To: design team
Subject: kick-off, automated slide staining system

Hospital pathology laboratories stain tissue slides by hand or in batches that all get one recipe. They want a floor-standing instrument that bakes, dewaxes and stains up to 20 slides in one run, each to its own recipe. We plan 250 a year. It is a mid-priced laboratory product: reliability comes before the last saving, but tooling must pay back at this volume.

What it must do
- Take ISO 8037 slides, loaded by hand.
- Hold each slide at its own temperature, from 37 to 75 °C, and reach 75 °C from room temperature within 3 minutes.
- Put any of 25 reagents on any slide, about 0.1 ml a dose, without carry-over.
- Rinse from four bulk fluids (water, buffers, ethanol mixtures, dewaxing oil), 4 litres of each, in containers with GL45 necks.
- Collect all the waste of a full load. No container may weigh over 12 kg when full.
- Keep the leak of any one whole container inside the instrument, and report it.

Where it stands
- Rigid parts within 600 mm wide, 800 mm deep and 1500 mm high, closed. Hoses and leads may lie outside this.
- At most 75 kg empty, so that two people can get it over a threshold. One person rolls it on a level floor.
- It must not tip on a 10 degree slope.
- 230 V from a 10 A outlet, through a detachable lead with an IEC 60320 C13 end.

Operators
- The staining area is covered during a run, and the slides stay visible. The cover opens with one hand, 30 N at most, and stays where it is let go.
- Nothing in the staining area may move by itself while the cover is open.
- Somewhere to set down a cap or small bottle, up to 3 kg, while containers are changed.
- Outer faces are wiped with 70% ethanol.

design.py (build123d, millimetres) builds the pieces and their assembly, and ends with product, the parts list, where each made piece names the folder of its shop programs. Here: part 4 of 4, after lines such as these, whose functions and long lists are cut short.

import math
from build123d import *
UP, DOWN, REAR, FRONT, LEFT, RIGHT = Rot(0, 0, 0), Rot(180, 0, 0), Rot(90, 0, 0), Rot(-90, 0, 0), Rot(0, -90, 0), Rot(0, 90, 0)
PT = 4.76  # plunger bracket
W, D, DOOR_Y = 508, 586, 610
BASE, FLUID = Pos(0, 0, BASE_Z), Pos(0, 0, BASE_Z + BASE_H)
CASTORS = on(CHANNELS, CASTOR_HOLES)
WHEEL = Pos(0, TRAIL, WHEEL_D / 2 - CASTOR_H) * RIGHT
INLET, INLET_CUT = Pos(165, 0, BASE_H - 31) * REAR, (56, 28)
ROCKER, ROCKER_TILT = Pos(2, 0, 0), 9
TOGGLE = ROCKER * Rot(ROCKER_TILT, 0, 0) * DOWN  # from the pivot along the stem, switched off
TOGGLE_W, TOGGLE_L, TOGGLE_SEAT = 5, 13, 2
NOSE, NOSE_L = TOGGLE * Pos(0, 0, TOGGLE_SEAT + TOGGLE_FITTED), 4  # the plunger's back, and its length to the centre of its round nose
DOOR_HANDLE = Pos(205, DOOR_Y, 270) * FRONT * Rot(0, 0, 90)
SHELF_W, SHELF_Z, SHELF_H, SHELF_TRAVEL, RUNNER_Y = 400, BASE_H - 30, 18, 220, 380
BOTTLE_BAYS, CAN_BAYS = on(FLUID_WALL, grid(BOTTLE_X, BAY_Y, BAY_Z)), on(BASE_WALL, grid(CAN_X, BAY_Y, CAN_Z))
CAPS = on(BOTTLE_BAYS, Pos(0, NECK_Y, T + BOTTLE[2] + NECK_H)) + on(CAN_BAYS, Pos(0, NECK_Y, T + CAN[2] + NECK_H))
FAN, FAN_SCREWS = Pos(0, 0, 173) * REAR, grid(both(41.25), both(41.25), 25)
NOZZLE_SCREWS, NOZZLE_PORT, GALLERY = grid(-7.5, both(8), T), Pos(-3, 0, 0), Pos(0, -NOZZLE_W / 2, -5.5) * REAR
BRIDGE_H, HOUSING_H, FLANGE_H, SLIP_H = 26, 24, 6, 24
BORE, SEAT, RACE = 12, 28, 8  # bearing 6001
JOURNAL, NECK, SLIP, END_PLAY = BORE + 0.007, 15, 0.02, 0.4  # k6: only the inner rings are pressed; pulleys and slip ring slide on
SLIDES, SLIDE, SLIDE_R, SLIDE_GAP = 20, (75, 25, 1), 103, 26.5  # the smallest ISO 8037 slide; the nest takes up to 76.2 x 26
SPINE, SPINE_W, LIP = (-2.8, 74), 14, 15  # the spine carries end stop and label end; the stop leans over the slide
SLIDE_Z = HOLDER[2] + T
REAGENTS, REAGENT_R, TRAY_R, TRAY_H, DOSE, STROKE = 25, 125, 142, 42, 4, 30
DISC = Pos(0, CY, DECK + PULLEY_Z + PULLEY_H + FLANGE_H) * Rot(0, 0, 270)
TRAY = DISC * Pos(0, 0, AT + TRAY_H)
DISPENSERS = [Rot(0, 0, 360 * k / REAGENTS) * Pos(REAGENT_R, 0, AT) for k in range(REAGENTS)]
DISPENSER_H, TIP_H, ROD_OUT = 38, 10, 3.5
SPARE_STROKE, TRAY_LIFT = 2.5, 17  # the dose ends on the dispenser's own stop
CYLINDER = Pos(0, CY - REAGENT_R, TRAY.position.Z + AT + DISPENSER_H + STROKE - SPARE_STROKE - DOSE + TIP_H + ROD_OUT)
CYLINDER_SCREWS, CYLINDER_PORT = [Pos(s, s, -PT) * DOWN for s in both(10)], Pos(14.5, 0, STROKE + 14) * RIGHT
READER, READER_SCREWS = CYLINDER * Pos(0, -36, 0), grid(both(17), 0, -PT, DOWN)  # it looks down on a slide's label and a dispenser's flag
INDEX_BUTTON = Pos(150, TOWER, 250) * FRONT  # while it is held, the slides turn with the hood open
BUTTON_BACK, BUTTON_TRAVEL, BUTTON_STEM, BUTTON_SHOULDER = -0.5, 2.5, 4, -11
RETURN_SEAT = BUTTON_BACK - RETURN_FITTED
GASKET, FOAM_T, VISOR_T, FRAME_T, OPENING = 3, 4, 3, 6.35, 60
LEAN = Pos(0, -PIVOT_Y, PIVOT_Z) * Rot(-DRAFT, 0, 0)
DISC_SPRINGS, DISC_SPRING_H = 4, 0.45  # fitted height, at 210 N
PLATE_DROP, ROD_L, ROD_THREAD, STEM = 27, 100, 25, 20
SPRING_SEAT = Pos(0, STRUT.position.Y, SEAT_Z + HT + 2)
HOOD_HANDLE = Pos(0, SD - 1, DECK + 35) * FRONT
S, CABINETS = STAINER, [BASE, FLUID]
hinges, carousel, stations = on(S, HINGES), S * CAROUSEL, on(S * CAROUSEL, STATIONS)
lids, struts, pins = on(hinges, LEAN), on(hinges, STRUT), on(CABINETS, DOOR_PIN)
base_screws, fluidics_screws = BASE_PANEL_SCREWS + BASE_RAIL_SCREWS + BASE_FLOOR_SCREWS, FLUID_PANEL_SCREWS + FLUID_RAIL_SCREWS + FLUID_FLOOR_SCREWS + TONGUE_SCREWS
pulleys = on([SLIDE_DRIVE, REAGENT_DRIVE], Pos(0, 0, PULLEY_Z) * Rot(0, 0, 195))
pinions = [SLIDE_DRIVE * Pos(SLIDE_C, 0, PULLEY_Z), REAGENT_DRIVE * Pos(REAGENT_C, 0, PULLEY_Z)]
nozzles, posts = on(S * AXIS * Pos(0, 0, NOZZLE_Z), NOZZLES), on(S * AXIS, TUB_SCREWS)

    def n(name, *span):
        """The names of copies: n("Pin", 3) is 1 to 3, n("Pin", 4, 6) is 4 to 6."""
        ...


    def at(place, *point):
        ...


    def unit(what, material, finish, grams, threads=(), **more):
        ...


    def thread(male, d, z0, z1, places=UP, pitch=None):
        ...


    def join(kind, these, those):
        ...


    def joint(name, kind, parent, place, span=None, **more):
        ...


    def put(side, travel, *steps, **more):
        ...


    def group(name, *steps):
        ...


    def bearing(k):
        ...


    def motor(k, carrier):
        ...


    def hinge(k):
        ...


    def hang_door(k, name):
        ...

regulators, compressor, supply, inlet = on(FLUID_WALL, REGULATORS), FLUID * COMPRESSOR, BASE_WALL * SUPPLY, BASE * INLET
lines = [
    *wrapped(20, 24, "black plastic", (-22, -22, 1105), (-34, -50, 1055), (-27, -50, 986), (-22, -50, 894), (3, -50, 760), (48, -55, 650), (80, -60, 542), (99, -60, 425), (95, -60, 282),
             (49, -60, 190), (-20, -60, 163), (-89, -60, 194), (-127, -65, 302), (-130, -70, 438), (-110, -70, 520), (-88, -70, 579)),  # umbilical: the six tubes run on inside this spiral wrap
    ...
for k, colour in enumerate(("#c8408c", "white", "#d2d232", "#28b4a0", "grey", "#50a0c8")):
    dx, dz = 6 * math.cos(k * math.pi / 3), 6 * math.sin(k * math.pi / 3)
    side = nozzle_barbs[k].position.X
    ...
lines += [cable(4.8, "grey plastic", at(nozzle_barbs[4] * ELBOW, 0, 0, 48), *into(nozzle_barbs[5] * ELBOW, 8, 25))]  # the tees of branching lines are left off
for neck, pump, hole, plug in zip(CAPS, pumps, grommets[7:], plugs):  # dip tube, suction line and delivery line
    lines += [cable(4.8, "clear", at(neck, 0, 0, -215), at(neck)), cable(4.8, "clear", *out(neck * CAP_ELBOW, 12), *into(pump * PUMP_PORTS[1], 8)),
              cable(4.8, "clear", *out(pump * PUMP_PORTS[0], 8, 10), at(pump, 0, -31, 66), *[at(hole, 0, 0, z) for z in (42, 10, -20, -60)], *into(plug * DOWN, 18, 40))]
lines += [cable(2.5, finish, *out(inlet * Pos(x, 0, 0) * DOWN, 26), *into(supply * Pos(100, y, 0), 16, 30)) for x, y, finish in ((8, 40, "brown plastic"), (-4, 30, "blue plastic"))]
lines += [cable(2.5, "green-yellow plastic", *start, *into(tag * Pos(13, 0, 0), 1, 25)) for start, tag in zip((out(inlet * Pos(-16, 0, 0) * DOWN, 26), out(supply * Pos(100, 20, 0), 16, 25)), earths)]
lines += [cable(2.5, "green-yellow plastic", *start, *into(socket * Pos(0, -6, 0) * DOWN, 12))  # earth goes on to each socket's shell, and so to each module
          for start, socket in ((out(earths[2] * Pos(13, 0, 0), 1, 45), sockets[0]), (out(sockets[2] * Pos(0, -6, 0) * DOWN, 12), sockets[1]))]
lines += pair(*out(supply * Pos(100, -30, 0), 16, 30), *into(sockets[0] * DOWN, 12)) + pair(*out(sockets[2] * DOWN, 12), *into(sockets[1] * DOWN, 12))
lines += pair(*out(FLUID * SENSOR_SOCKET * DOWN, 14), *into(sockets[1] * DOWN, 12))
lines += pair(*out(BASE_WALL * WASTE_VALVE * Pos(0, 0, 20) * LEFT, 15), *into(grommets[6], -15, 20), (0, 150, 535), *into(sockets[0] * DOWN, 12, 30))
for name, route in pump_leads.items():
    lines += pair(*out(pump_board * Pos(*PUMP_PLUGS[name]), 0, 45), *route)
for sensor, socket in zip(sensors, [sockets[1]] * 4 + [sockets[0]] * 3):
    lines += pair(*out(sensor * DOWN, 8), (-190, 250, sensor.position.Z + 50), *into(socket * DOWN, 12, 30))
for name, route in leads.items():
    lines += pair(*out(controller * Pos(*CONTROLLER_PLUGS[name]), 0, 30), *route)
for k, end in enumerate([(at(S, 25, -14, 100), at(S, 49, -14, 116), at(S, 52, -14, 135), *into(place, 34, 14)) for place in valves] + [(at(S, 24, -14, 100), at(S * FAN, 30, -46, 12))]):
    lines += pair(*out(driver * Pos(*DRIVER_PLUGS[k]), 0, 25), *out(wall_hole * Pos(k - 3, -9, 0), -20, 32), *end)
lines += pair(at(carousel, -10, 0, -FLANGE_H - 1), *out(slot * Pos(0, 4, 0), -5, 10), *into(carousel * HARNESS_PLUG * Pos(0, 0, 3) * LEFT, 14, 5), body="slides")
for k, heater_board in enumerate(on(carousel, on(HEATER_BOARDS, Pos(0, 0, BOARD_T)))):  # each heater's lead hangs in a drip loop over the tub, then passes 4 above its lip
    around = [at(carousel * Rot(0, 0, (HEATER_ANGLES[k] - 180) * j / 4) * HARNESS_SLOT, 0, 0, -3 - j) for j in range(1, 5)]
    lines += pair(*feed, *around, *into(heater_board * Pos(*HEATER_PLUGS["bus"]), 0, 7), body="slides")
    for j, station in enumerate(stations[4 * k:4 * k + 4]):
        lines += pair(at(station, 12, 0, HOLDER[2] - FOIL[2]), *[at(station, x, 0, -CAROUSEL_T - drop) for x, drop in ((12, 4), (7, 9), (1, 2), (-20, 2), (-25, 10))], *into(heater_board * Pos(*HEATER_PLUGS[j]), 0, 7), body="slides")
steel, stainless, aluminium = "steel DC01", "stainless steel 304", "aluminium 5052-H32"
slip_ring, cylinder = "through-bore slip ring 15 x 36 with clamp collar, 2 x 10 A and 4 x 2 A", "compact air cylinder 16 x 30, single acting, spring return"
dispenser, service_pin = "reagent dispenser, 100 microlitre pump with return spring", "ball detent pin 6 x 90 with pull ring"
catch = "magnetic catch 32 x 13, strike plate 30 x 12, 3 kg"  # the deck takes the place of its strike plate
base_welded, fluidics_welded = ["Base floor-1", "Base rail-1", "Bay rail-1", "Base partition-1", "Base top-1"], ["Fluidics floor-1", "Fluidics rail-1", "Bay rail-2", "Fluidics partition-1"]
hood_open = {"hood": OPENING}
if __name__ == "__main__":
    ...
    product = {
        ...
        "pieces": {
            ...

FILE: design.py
            "Dispenser": unit("reagent dispenser, 100 microlitres", "PP", "white plastic", 22, prop=True),
            "Air cylinder": unit(cylinder, "aluminium", "aluminium", 70, thread(False, 4, -PT, -14, CYLINDER_SCREWS) + thread(False, 5, 0, -6.5, CYLINDER_PORT)),
            "Piston rod": unit(cylinder, stainless, "stainless steel", 15, thread(False, 4, -ROD_OUT, 9 - ROD_OUT)),
            "Barcode reader": unit("fixed barcode imager 5 V 1 W, field 45 degrees, reads from 50 to 250", "aluminium", "black paint", 70, thread(False, 3, -PT, -12, READER_SCREWS)),
            "Pivot bush": unit("flanged plastic bush 8 x 10 x 5.5, flange 15 x 1", "acetal (POM)", "black plastic", 0.4),
            "Shoe stud": unit("weld stud M4 x 30, ISO 13918", "steel", "steel", 3, thread(True, 4, 1, 30)),
            "Disc spring": unit("disc spring DIN 2093 A, 8 x 4.2 x 0.4, 210 N", "spring steel", "blackened steel", 0.11, flexible=True),  # drawn unloaded
            "Hood catch": unit(catch, "ABS", "white plastic", 2),
            "Catch magnet": unit(catch, "ferrite magnet between mild steel poles", "zinc steel", 5.5),
            "Hood washer": unit("self-adhesive nylon washer 4.3 x 9 x 0.5", "PA6", "white plastic", 0.03),
            "Pin spacer": unit("spacer sleeve 6.2 x 10 x 12", "PA6", "black plastic", 0.7),
            "Service pin": unit(service_pin, stainless, "stainless steel", 22),
            "Pull ring": unit(service_pin, stainless, "stainless steel", 1.5),
        },
        "bodies": {
            "frame": ["Base floor-1"],
            "hood": ["Hood-1", "Hood frame-1", "Visor-1", "Hood magnet-1", "Handle-3", *n("Handle screw", 5, 6), *n("Hood screw", 4), *n("Hood washer", 4), *n("Lid bracket", 2), *n("Lid screw", 8), *n("Pivot bush", 4), *n("Push pin", 2), *n("Pin spacer", 4),
                     "Hood catch-1", "Catch magnet-1", *n("Catch screw", 2), *n("Catch washer", 2), *n("Catch nut", 2),
                     *n("Friction shoe", 2), *n("Shoe stud", 2), *n("Shoe washer", 4), *n("Disc spring", 2 * DISC_SPRINGS), *n("Shoe nut", 2)],
            **{f"strut {k}": [f"Push head-{k}", f"Spring rod-{k}", f"Spring plate-{k}", f"Lock nut-{k}"] for k in (1, 2)},
            "slides": ["Slide spindle-1", "Slide carousel-1", "Large pulley-1", "Pulley set screw, thread lock-1", "Circlip-1", "Slip ring rotor-1", "Home flag-1", *n("Inner ring", 2), *n("Carousel screw", 3), *n("Lead grommet", SLIDES), *n("Slide holder", SLIDES),
                       *n("Slide clip", SLIDES), *n("Holder screw", 2 * SLIDES), *n("Heater plate", SLIDES), *n("Foil heater", SLIDES), *n("Glass slide", 2, SLIDES), *n("Heater board", 5), *n("Board spacer", 10), *n("Heater board screw", 10),
                       "Harness plug-1", "Dish gasket-1", "Centre dish-1", *n("Sealing screw", 5)],
            "glass": ["Glass slide-1"],
            "slide motor": ["Motor shaft-1", "Small pulley-1", "Motor set screw, thread lock-1"],
            "reagents": ["Reagent spindle-1", "Drive disc-1", "Reagent pulley-1", "Pulley set screw, thread lock-2", "Circlip-2", *n("Inner ring", 3, 4), *n("Disc screw", 3)],
            "reagent motor": ["Motor shaft-2", "Small pulley-2", "Motor set screw, thread lock-2"],
            "tray": ["Tray hub-1", "Reagent tray-1", "Dispenser barrel-1", *n("Tray leg", 4), *n("Tray screw", 7), *n("Dispenser", REAGENTS - 1)],
            "dose": ["Dispenser vial-1"],
            "plunger": ["Piston rod-1", "Plunger tip-1"],
            "fan": ["Fan rotor-1"],
            "waste door": ["Base door-1", "Door leaf-1", "Handle-1", *n("Handle screw", 2), *n("Door screw", 3)],
            "bottle door": ["Fluidics door-1", "Door leaf-2", "Handle-2", *n("Handle screw", 3, 4), *n("Door screw", 4, 6)],
            "bottle": ["Bulk bottle-3"],
            "cap": ["Cap-3"],
            "waste": ["Waste container-2", "Waste cap-2"],
            "shelf": ["Work surface-1", *n("Stop screw", 2)],
            "power": ["Mains rocker-1"],
            "toggle": ["Rocker plunger-1"],
            "index": ["Index button-1"],
            **{f"wheel {k}": [f"Castor wheel-{k}"] for k in range(1, 5)},
        },
        "joins": [
            # the cabinets are spot welded at their laps; the rails are TIG welded at their ends
            *join("weld", base_welded + ["Runner-2"], "Base left-1"), *join("weld", base_welded + ["Runner-1"], "Base right-1"), *join("weld", n("Castor channel", 2) + ["Base partition-1"], "Base floor-1"),
            *join("weld", fluidics_welded + ["Side band-1"], "Fluidics left-1"), *join("weld", fluidics_welded + ["Side band-2"], "Fluidics right-1"), *join("weld", "Fluidics partition-1", "Fluidics floor-1"),
            *join("weld", n("Waste bay", 2), "Base partition-1"), *join("weld", n("Waste bay", 2), "Bay rail-1"), *join("weld", n("Bottle bay", 4), "Fluidics partition-1"), *join("weld", n("Bottle bay", 4), "Bay rail-2"),
            *join("press", n("Floor stud", 8), "Fluidics floor-1"), *join("press", n("Floor stud", 9, 12), "Base top-1"), *join("press", "Earth stud-1", "Base partition-1"),  # self-clinching
            *join("snap", "Mains inlet-1", "Base top-1"), *join("snap", n("Tube plug", 7), n("Coupling", 7)), *join("snap", 2 * n("Service pin", 2), n("Hinge guard", 2) + n("Wall bracket", 2)),  # thumb latches keep the plugs, sprung balls the pins
            *join("rests", n("Rubber foot", 5), "Fluidics top-1"), *join("rests", "Waste container-1", "Waste bay-1"), *[[f"Bulk bottle-{k}", f"Bottle bay-{k}", "rests"] for k in (1, 2, 4)],
            *join("rests", ["Waste pan-1", "Bottle pan-1"], ["Base floor-1", "Fluidics floor-1"]),
            *join("rests", n("Dispenser", REAGENTS - 1) + ["Dispenser barrel-1"], "Reagent tray-1"), *join("rests", n("Glass slide", 2, SLIDES), n("Heater plate", 2, SLIDES)),  # each slide also lies under its clip
            *join("glue", n("Outer ring", 2), "Bearing housing-1"), *join("glue", n("Outer ring", 3, 4), "Bearing housing-2"),
            *join("press", n("Inner ring", 2), "Slide spindle-1"), *join("press", n("Inner ring", 3, 4), "Reagent spindle-1"), *join("clamp", "Slip ring rotor-1", "Slide spindle-1"),
            *join("press", n("Pivot bush", 2), "Lid bracket-1"), *join("press", n("Pivot bush", 3, 4), "Lid bracket-2"), *join("press", n("Push pin", 2), n("Lid bracket", 2)),  # light fits, drawn at size; the wall bracket's ears keep them in
            *join("weld", n("Shoe stud", 2), n("Lid bracket", 2)),
            *join("press", "Drain outlet-1", "Drain grommet-1"),
            *join("glue", n("Foil heater", SLIDES), n("Heater plate", SLIDES)), *join("glue", n("Heater plate", SLIDES), n("Slide holder", SLIDES)),  # sealed with silicone
            *join("glue", n("Slide holder", SLIDES) + ["Harness plug-1"], "Slide carousel-1"),  # each holder's rim is bedded in silicone, which shuts the heater's room
            *join("glue", "Hood gasket-1", "Chassis-1"), *join("glue", "Hood magnet-1", "Hood frame-1"), *join("glue", n("Bumper", 2), "Deck-1"), *join("glue", n("Hood washer", 4), "Visor-1"),
        ],
        "joints": [  # each slide, dispenser, bottle, container and cap moves; one of each kind has the joint
            joint("hood", "hinge", "frame", lids[0] * RIGHT, [0, OPENING], holds_by=["Friction shoe-1", "Pivot shaft-1"]),
            *[joint(f"strut {k + 1}", "hinge", "hood", strut * RIGHT) for k, strut in enumerate(struts)],
            joint("slide motor", "hinge", "frame", S * pinions[0]), joint("slides", "hinge", "frame", carousel),
            joint("reagent motor", "hinge", "frame", S * pinions[1]), joint("reagents", "hinge", "frame", S * DISC),
            joint("glass", "slide", "slides", stations[0] * Pos(SLIDE[0] / 2, 0, SLIDE_Z) * Rot(0, LIP, 0), [0, 35], comes_out=True, holds_by="hand", after=hood_open),
            joint("tray", "slide", "reagents", S * TRAY, [0, TRAY_LIFT], comes_out=True, holds_by="hand", after=hood_open),
            joint("plunger", "slide", "frame", S * CYLINDER * DOWN, [0, STROKE - SPARE_STROKE], holds_by=["Air cylinder-1", "Piston rod-1"]),  # its spring holds it up; with no dispenser below it runs the whole stroke
            joint("dose", "slide", "tray", S * TRAY * DISPENSERS[0] * DOWN, [0, DOSE]),
            joint("fan", "hinge", "frame", S * FAN),
            *[joint(name, "hinge", "frame", pin, [0, 180]) for name, pin in zip(("waste door", "bottle door"), pins)],  # magnets hold them shut; open, they have no stop but the hinge's own
            joint("bottle", "slide", "frame", BOTTLE_BAYS[2] * FRONT, [0, 300], comes_out=True, lifts_off=True, after={"bottle door": 120}),
            joint("cap", "screw", "bottle", CAPS[2], [0, 1800], pitch=4, comes_out=True, after={"bottle door": 120}),
            joint("waste", "slide", "frame", CAN_BAYS[1] * FRONT, [0, 300], comes_out=True, lifts_off=True, after={"waste door": 120}),
            joint("shelf", "slide", "frame", BASE * Pos(0, RUNNER_Y, SHELF_Z) * FRONT, [0, SHELF_TRAVEL]),
            joint("power", "hinge", "frame", BASE * INLET * LEFT, [0, 2 * ROCKER_TILT], holds_by=["Contact blade-1", "Rocker plunger-1"]),
            joint("toggle", "slide", "power", inlet * NOSE * DOWN, [0, 1.5]),
            joint("index", "slide", "frame", S * INDEX_BUTTON * DOWN, [0, BUTTON_TRAVEL], after=hood_open),
            *[joint(f"wheel {k + 1}", "hinge", "frame", BASE * place * WHEEL) for k, place in enumerate(CASTORS)],  # the forks also swivel all round, and the wheels can be braked
        ],
        "stops": [{"joint": "hood", "at": 0, "between": ["Visor-1", "Bumper-1"]}, {"joint": "hood", "at": OPENING, "between": ["Lid bracket-1", "Chassis-1"]},
                  *[{"joint": "shelf", "at": end, "between": ["Stop screw-1", "Runner-1"]} for end in (0, SHELF_TRAVEL)],
                  *[{"joint": "power", "at": end, "between": ["Mains rocker-1", "Mains inlet-1"]} for end in (0, 2 * ROCKER_TILT)],
                  *[{"joint": "index", "at": end, "between": ["Index button-1", "Index switch-1"]} for end in (0, BUTTON_TRAVEL)]],
        "loops": [{"between": [f"strut {k + 1}", "frame"], "type": "slot", "at": at(place * SPRING_SEAT), "axis": [1, 0, 0], "along": [0, 0, 1]} for k, place in enumerate(hinges)],
        "couples": [{"follows": "slides", "drive": "slide motor", "between": ["Large pulley-1", "Small pulley-1"], "belt": "Slide belt-1"},
                    {"follows": "reagents", "drive": "reagent motor", "between": ["Reagent pulley-1", "Small pulley-2"], "belt": "Reagent belt-1"}],
        "followers": [{"joint": "dose", "between": ["Dispenser vial-1", "Plunger tip-1"], "toward": -1}, {"joint": "toggle", "between": ["Rocker plunger-1", "Contact blade-1"], "toward": -1}],
        "bends": [["Slide clip-1", "Glass slide-1"]],

        "springs": [*[{"copy": f"Hood spring-{k + 1}", "from": ["frame", at(hinges[k] * SPRING_SEAT)], "to": [f"strut {k + 1}", at(struts[k], 0, 0, -PLATE_DROP)]} for k in (0, 1)],
                    {"copy": "Rocker spring-1", "from": ["power", at(inlet * TOGGLE, 0, 0, TOGGLE_SEAT)], "to": ["toggle", at(inlet * NOSE)]},
                    {"copy": "Button spring-1", "from": ["frame", at(S * INDEX_BUTTON, 0, 0, RETURN_SEAT)], "to": ["index", at(S * INDEX_BUTTON, 0, 0, BUTTON_BACK)]}],
        "cables": lines,
        "tolerances": {"Bearing housing": {"general": "ISO 2768-mK", "features": [{"at": [0, 0, z], "size": "JS7", "position": 0.03, "ra": 0.8} for z in (RACE / 2, HOUSING_H - RACE / 2)]},
                       **{name: {"general": "ISO 2768-mK", "features": [{"at": [JOURNAL / 2, 0, -40], "size": "js6", "ra": 0.8}]} for name in ("Slide spindle", "Reagent spindle")}},
        "fills": [{"in": name, "of": "water", "litres": 4} for name in n("Bulk bottle", 4)],
        "carries": [{"on": ["Work surface-1"], "newtons": 30}],
        "order": [  # the cabinets are coated between welding and fitting out, and the user loads slides, tray and bottles last
            # waste cabinet
            *put(UP, 60, "Base floor-1", "Base partition-1"), *put(DOWN, 80, n("Castor channel", 2)),
            *group("base left", put(DOWN, 30, "Base left-1"), put(RIGHT, 80, "Runner-2")), *group("base right", put(DOWN, 30, "Base right-1"), put(LEFT, 80, "Runner-1")), *group("base top", put(DOWN, 80, "Base top-1", n("Floor stud", 9, 12))),
            *put(LEFT, 120, "@base left"), *put(RIGHT, 120, "Base rail-1", "Bay rail-1", "@base right"), *put(FRONT, 320, n("Waste bay", 2)), *put(UP, 80, "@base top"),
            *[{"put": names, "path": [[0, 20, 0], [0, 0, -60], [0, 300, 0]]} for names in (["Waste valve-1"], n("Flange screw", 2))],
            *put(FRONT, 30, "Earth stud-1", n("Level sensor", 5, 7), n("Grommet", 6, 7), "Door magnet-3"),
            *put(REAR, 30, "Earth terminal-1", "Lock washer-1", "Earth nut-1", "Earth terminal-2", "Earth terminal-3", "Lock washer-2", "Earth nut-2"), *put(REAR, 320, "Power supply-1"), *put(FRONT, 30, n("Supply screw", 4)),
            *put(DOWN, 90, *[[f"Castor fork-{k}", f"Castor wheel-{k}"] for k in range(1, 5)]), {"put": n("Castor nut", 2), "path": [[0, 0, 30], [0, -100, 0]]}, {"put": n("Castor nut", 3, 4), "path": [[0, 0, 30], [0, 100, 0]]},
            *put(REAR, 50, ["Mains inlet-1", "Mains rocker-1", "Rocker spring-1", "Rocker plunger-1", "Contact blade-1"], "Grommet-1", "Power socket-1", n("Socket screw", 4)),
            *put(FRONT, 420, "Work surface-1"), *[{"put": [name], "path": [[15 * s, 0, 0], [0, SHELF_TRAVEL, 0], [0, 0, -80], [0, 120, 0]]} for name, s in zip(n("Stop screw", 2), (1, -1))],
            *put(REAR, 30, "Base panel-1", n("Base panel screw", len(base_screws))),
            # fluidics cabinet
            *group("bulkhead", put(REAR, 40, "Bulkhead-1", n("Coupling", 12)), put(FRONT, 40, n("Coupling nut", 12)), put(REAR, 40, ["Sensor socket-1", *n("Power socket", 2, 3)], n("Port screw", 2) + n("Socket screw", 5, 12))),
            *group("fluidics", put(UP, 60, "Fluidics floor-1", "Fluidics partition-1"), put(LEFT, 120, "Fluidics left-1", "Side band-1"), put(RIGHT, 120, "Fluidics rail-1", "Bay rail-2", "Fluidics right-1", "Side band-2"), put(FRONT, 320, n("Bottle bay", 4)),
                   put(DOWN, 30, n("Floor stud", 8), "Grommet-2"), put(UP, 60, "@bulkhead"), [{"put": n("Floor nut", 2), "path": [[0, 0, 16], [0, 30, 0], [0, 0, 430]]}], put(UP, 430, "Compressor-1"),
                   [{"put": ["Air receiver-1"], "path": [[0, 0, 120], [100, 0, 0], [0, 0, 310]]}], put(UP, 430, n("Floor nut", 3, 8)),
                   put(REAR, 60, n("Regulator", 2), n("Board post", 13, 16)), put(FRONT, 50, n("Regulator nut", 2), n("Wall screw", 13, 16), n("Level sensor", 4), "Level sensor-8", n("Grommet", 8, 11), n("Liquid pump", 4), n("Flange screw", 3, 10)),
                   put(REAR, 60, "Pump board-1", n("Board screw", 13, 16))),
            *put(UP, 40, "@fluidics", n("Floor nut", 9, 12)), *put(UP, 100, "Fluidics top-1", "Grommet-3", n("Top screw", 2)),
            *put(REAR, 50, "Fluidics panel-1", n("Fluidics panel screw", len(fluidics_screws))),
            *[step for k in (1, 2) for step in group(f"waste {k}", put(UP, 30, f"Waste container-{k}", f"Waste cap-{k}"))],
            *put(FRONT, 320, "Bottle pan-1", "Waste pan-1", n("Bulk bottle", 4), "@waste 1", "@waste 2"), *put(UP, 30, n("Cap", 4)),
            *hang_door(1, "Base door-1"), *hang_door(2, "Fluidics door-1"),
            # the stainer's subassemblies
            *motor(1, "Drive bridge-1"), *motor(2, "Motor mount-1"), *hinge(1), *hinge(2),
            *group("slide spindle", put(DOWN, 90, "Slide spindle-1", ["Slip ring stator-1", "Slip ring rotor-1"], bearing(2))),  # each bearing is pressed on by its inner ring
            *group("slide hub", put(UP, 70, "Bearing housing-1", "@slide spindle", "Anchor screw-1"), put(DOWN, 40, bearing(1), "Circlip-1")),
            *group("slide drive", put(UP, 60, "@motor 1", "@slide hub"), put(DOWN, 40, n("Housing screw", 3), "Large pulley-1"),
                   put(pulleys[0] * RIGHT, 20, "Pulley set screw, thread lock-1"), put(DOWN, 20, "Slide belt-1", in_place="wound"), put(UP, 70, "Home sensor-1", "Sensor nut-1"), put(DOWN, 30, "Sensor nut-4")),
            *[step for k in range(1, SLIDES + 1) for step in group(f"heater {k}", put(DOWN, 20, f"Heater plate-{k}", f"Foil heater-{k}", f"Slide holder-{k}"))],
            *group("carousel", put(UP, 30, "Slide carousel-1", n("Lead grommet", SLIDES), *[f"@heater {k}" for k in range(1, SLIDES + 1)], n("Slide clip", SLIDES), n("Holder screw", 2 * SLIDES)),
                   put(DOWN, 30, "Home flag-1", n("Board spacer", 10), n("Heater board", 5), n("Heater board screw", 10))),
            *group("tub", put(DOWN, 40, "Tub-1", "Drain elbow-1"), put(UP, 50, "Drain flange-1")),
            *group("splash wall", put(REAR, 20, "Splash wall-1", n("Splash grommet", 2))),
            *[step for k, place in enumerate(nozzles, 1) for step in group(f"nozzle {k}", put(place * GALLERY, 20, f"Nozzle block-{k}", f"Gallery plug-{k}"))],
            *group("nozzles", put(DOWN, 30, "Nozzle bracket-1", *[f"@nozzle {k}" for k in range(1, 7)]), put(UP, 30, n("Nozzle screw", 12), n("Nozzle barb", 4), n("Restrictor barb", 2))),
            *group("reagent spindle", put(DOWN, 60, "Reagent spindle-1", "Reagent pulley-1", bearing(3)), put(pulleys[1] * RIGHT, 40, "Pulley set screw, thread lock-2")),
            *group("deck", put(DOWN, 40, "Deck-1", "Bearing housing-2"), put(UP, 70, n("Housing screw", 4, 6), "@reagent spindle", "@motor 2", n("Mount screw", 4), "Disc sensor-1", "Sensor nut-2", "Anvil-1", n("Bumper", 2)),
                   put(DOWN, 40, bearing(4), "Circlip-2", "Sensor nut-5", "Anvil screw-1"), put(UP, 20, "Reagent belt-1", in_place="wound"), put(UP, 40, "Drive disc-1", n("Disc screw", 3))),
            *group("fascia", put(FRONT, 40, "Fascia-1", n("Grommet", 4, 5), "Plunger bracket-1", n("Bracket screw", 2), ["Index switch-1", "Index button-1", "Button spring-1"]), put(REAR, 40, "Switch nut-1"),
                   put(UP, 50, ["Air cylinder-1", "Piston rod-1"], "Barcode reader-1", "Hood switch-1", "Sensor nut-3"), put(DOWN, 30, n("Cylinder screw", 2), n("Reader screw", 2), "Plunger tip-1", "Sensor nut-6"), put(RIGHT, 20, "Cylinder barb-1")),
            *group("manifold", put(UP, 40, "Manifold-1", n("Solenoid valve", 5), "Plunger valve-1"), put(DOWN, 20, n("Inlet barb", 6)), put(REAR, 20, n("Outlet barb", 6))),
            *group("tray", put(UP, 70, "Tray hub-1", "Reagent tray-1"), put(DOWN, 20, n("Tray leg", 4)), put(UP, 70, n("Tray screw", 7), n("Dispenser", REAGENTS - 1), ["Dispenser barrel-1", "Dispenser vial-1"])),
            *group("hood", put(LEFT, 20, "Hood frame-1", "Hood magnet-1"), put(FRONT, 200, "Visor-1", "Handle-3"), put(REAR, 30, n("Handle screw", 5, 6), ["Hood catch-1", "Catch magnet-1"]),
                   put(FRONT, 20, n("Catch screw", 2)), put(REAR, 20, n("Catch washer", 2), n("Catch nut", 2)), put(LEFT, 20, n("Hood washer", 2)),
                   put(RIGHT, 20, n("Hood washer", 3, 4)), put(UP, 60, "Hood-1"), put(LEFT, 30, n("Hood screw", 2)), put(RIGHT, 30, n("Hood screw", 3, 4))),
            # stainer
            *group("stainer", put(DOWN, 40, "Chassis-1", n("Foot riser", 5), n("Rubber foot", 5)), put(FRONT, 30, n("Board post", 12)), put(REAR, 30, n("Wall screw", 12)),
                   put(FRONT, 60, "Controller board-1", "Valve board-1", n("Board screw", 12)), put(UP, 150, "@slide drive", n("Tub post", 4)), put(DOWN, 40, n("Bridge screw", 4), n("Post screw", 4)),
                   put(UP, 150, "@tub", n("Tub screw", 3, 4), "@carousel", n("Carousel screw", 3), "Harness plug-1", "Dish gasket-1", "Centre dish-1", n("Sealing screw", 5)),
                   *[put(place * Rot(0, LIP, 0), 35, f"Glass slide-{k}") for k, place in enumerate(stations, 1)], put(UP, 150, "@nozzles", n("Tub screw", 2), "@splash wall"), put(DOWN, 30, n("Splash wall screw", 2)),
                   put(UP, 200, "@deck", n("Splash wall screw", 3, 4), "@fascia", "Hood gasket-1"), put(FRONT, 30, n("Bracket screw", 3, 4)),
                   put(LEFT, 30, "Left panel-1", n("Side screw", 8)), put(RIGHT, 30, "Drain grommet-1", "Right panel-1", n("Side screw", 9, 16), "Drain outlet-1"), [{"put": ["@tray"], "path": [[0, 0, TRAY_LIFT], [0, 420, 0]]}],
                   put(REAR, 70, "Wall grommet-1", ["Power socket-4", "Serial socket-1"], n("Socket screw", 13, 16) + n("Jack post", 2), ["Fan frame-1", "Fan rotor-1"], n("Fan screw", 4), "@manifold", n("Manifold screw", 2),
                       "Cable clamp-1", n("Cover post", 6), "Rear cover-1", n("Cover screw", 6), "@hinge 1", "@hinge 2", n("Hinge screw", 8), n("Hinge guard", 2)),
                   put(LEFT, 120, ["Service pin-1", "Pull ring-1"]), put(RIGHT, 120, ["Service pin-2", "Pull ring-2"]), [{"put": ["@hood"], "path": [[0, 3, 0], [0, 0, 220]]}], put(LEAN * REAR, 60, n("Lid screw", 8))),
            *put(UP, 60, "@stainer"), *put(REAR, 40, n("Power plug", 4), n("Tube plug", 7)),
        ],
        "show": [{"move": {"hood": OPENING}, "seconds": 1.5}, {"move": {"hood": 0}, "seconds": 1.2},
                 {"move": {"slide motor": 270, "reagent motor": 360, "fan": 720}, "seconds": 1.2}, {"move": {"slide motor": 450, "reagent motor": 0, "fan": 1440}, "seconds": 1.2},
                 {"move": {"plunger": STROKE - SPARE_STROKE}, "seconds": 0.5}, {"move": {"plunger": 0}, "seconds": 0.5}],
        "spec": {
            "size": [W, None, 1429], "volts": 230, "watts": 350, "hot": {name: 75 for name in n("Foil heater", SLIDES)},
            "mates": [["Glass slide-1", "slide"], ["Bulk bottle-3", "GL45 neck"], ["Cap-3", "GL45 cap"]],
            "wetted": ["Heater plate-1", "Slide holder-1", "Slide clip-1", "Slide carousel-1", "Centre dish-1", "Nozzle block-1", "Nozzle bracket-1", "Manifold-1", "Tub-1", "Drain flange-1", "Bulk bottle-1", "Waste container-1"], "meets": ["water", "ethanol", "mineral oil"], "range_c": [15, 75],
            "acts": [
                {"act": "key press", "joint": "power", "from": 0, "to": 2 * ROCKER_TILT, "grip": "Mains rocker-1", "at": at(inlet * ROCKER, 0, 8, 6.7), "hold": "Base top-1", "by": ["Rocker spring-1", ["Rocker plunger-1", "Contact blade-1"]], "curve": [[0, 4.5], [5, 4.6], [ROCKER_TILT, 0.8], [13, -2], [2 * ROCKER_TILT, -2]], "source": "worked"},
                {"act": "door", "joint": "bottle door", "from": 0, "to": 120, "grip": "Handle-2", "at": at(FLUID * DOOR_HANDLE, 0, 0, 25), "hold": "Fluidics right-1", "by": ["Door magnet-2"], "curve": [[0, 21], [1, 2], [120, 0.5]], "source": "worked"},
                {"act": "pull out a full bottle", "joint": "bottle", "from": 0, "to": 300, "grip": "Bulk bottle-3", "at": at(CAPS[2], 0, 0, -23), "hold": "Bottle bay-3", "by": [["Bulk bottle-3", "Bottle bay-3"], "weight of 4 litres of liquid"], "curve": [[0, 13], [10, 10], [300, 10]], "source": "worked"},
                {"act": "screw cap", "joint": "cap", "from": 0, "to": 1800, "grip": "Cap-3", "at": at(CAPS[2], 27, 0, -8), "hold": "Bulk bottle-3", "by": [["Cap-3", "Bulk bottle-3"]], "curve": [[0, 1000], [30, 60], [1800, 20]], "source": "usual for such a cap"},
                {"act": "drawer", "joint": "shelf", "from": 0, "to": SHELF_TRAVEL, "grip": "Work surface-1", "at": at(BASE, 0, DOOR_Y, SHELF_Z - 6), "hold": "Base top-1", "by": ["Door magnet-3", *[["Work surface-1", name] for name in n("Runner", 2)]], "curve": [[0, 22], [4, 5], [SHELF_TRAVEL, 7]], "source": "worked"},
                {"act": "raise the hood", "joint": "hood", "from": 0, "to": OPENING, "grip": "Handle-3", "at": at(S * HOOD_HANDLE, 0, 0, 25), "hold": "Chassis-1", "by": [*n("Hood spring", 2), "Catch magnet-1", ["Friction shoe-1", "Pivot shaft-1"]], "curve": [[0, 20], [1, 6], [15, 4], [30, 2.5], [OPENING, 2.5]], "source": "worked"},
                {"act": "lift the reagent tray", "joint": "tray", "from": 0, "to": TRAY_LIFT, "grip": "Tray hub-1", "at": at(S * TRAY, 0, 0, 25), "hold": "Drive disc-1", "by": ["weight"], "curve": [[0, 12], [TRAY_LIFT, 12]], "source": "worked"},
                {"act": "load a slide under its clip", "joint": "glass", "from": 35, "to": 0, "grip": "Glass slide-1", "at": at(stations[0], 65, 0, SLIDE_Z + 1), "hold": "Slide holder-1", "by": [["Slide clip-1", "Glass slide-1"]], "curve": [[35, 0], [7, 0], [5, 2], [2.5, 3], [0, 0]], "source": "worked"},
                {"act": "key press", "joint": "index", "from": 0, "to": BUTTON_TRAVEL, "grip": "Index button-1", "at": at(S * INDEX_BUTTON, 0, 0, 2.3), "hold": "Fascia-1", "by": ["Button spring-1"], "curve": [[0, 2.1], [BUTTON_TRAVEL, 4.1]], "source": "worked"},
                {"act": "door", "joint": "waste door", "from": 0, "to": 120, "grip": "Handle-1", "at": at(BASE * DOOR_HANDLE, 0, 0, 25), "hold": "Base right-1", "by": ["Door magnet-1"], "curve": [[0, 21], [1, 2], [120, 0.5]], "source": "worked"},
                {"act": "pull out the waste", "joint": "waste", "from": 0, "to": 300, "grip": "Waste cap-2", "at": at(CAPS[5], 0, 0, -8), "hold": "Waste bay-2", "by": [["Waste container-2", "Waste bay-2"], "weight of 8 litres of waste"], "curve": [[0, 30], [10, 24], [300, 24]], "source": "worked"},
            ],
        },
    }
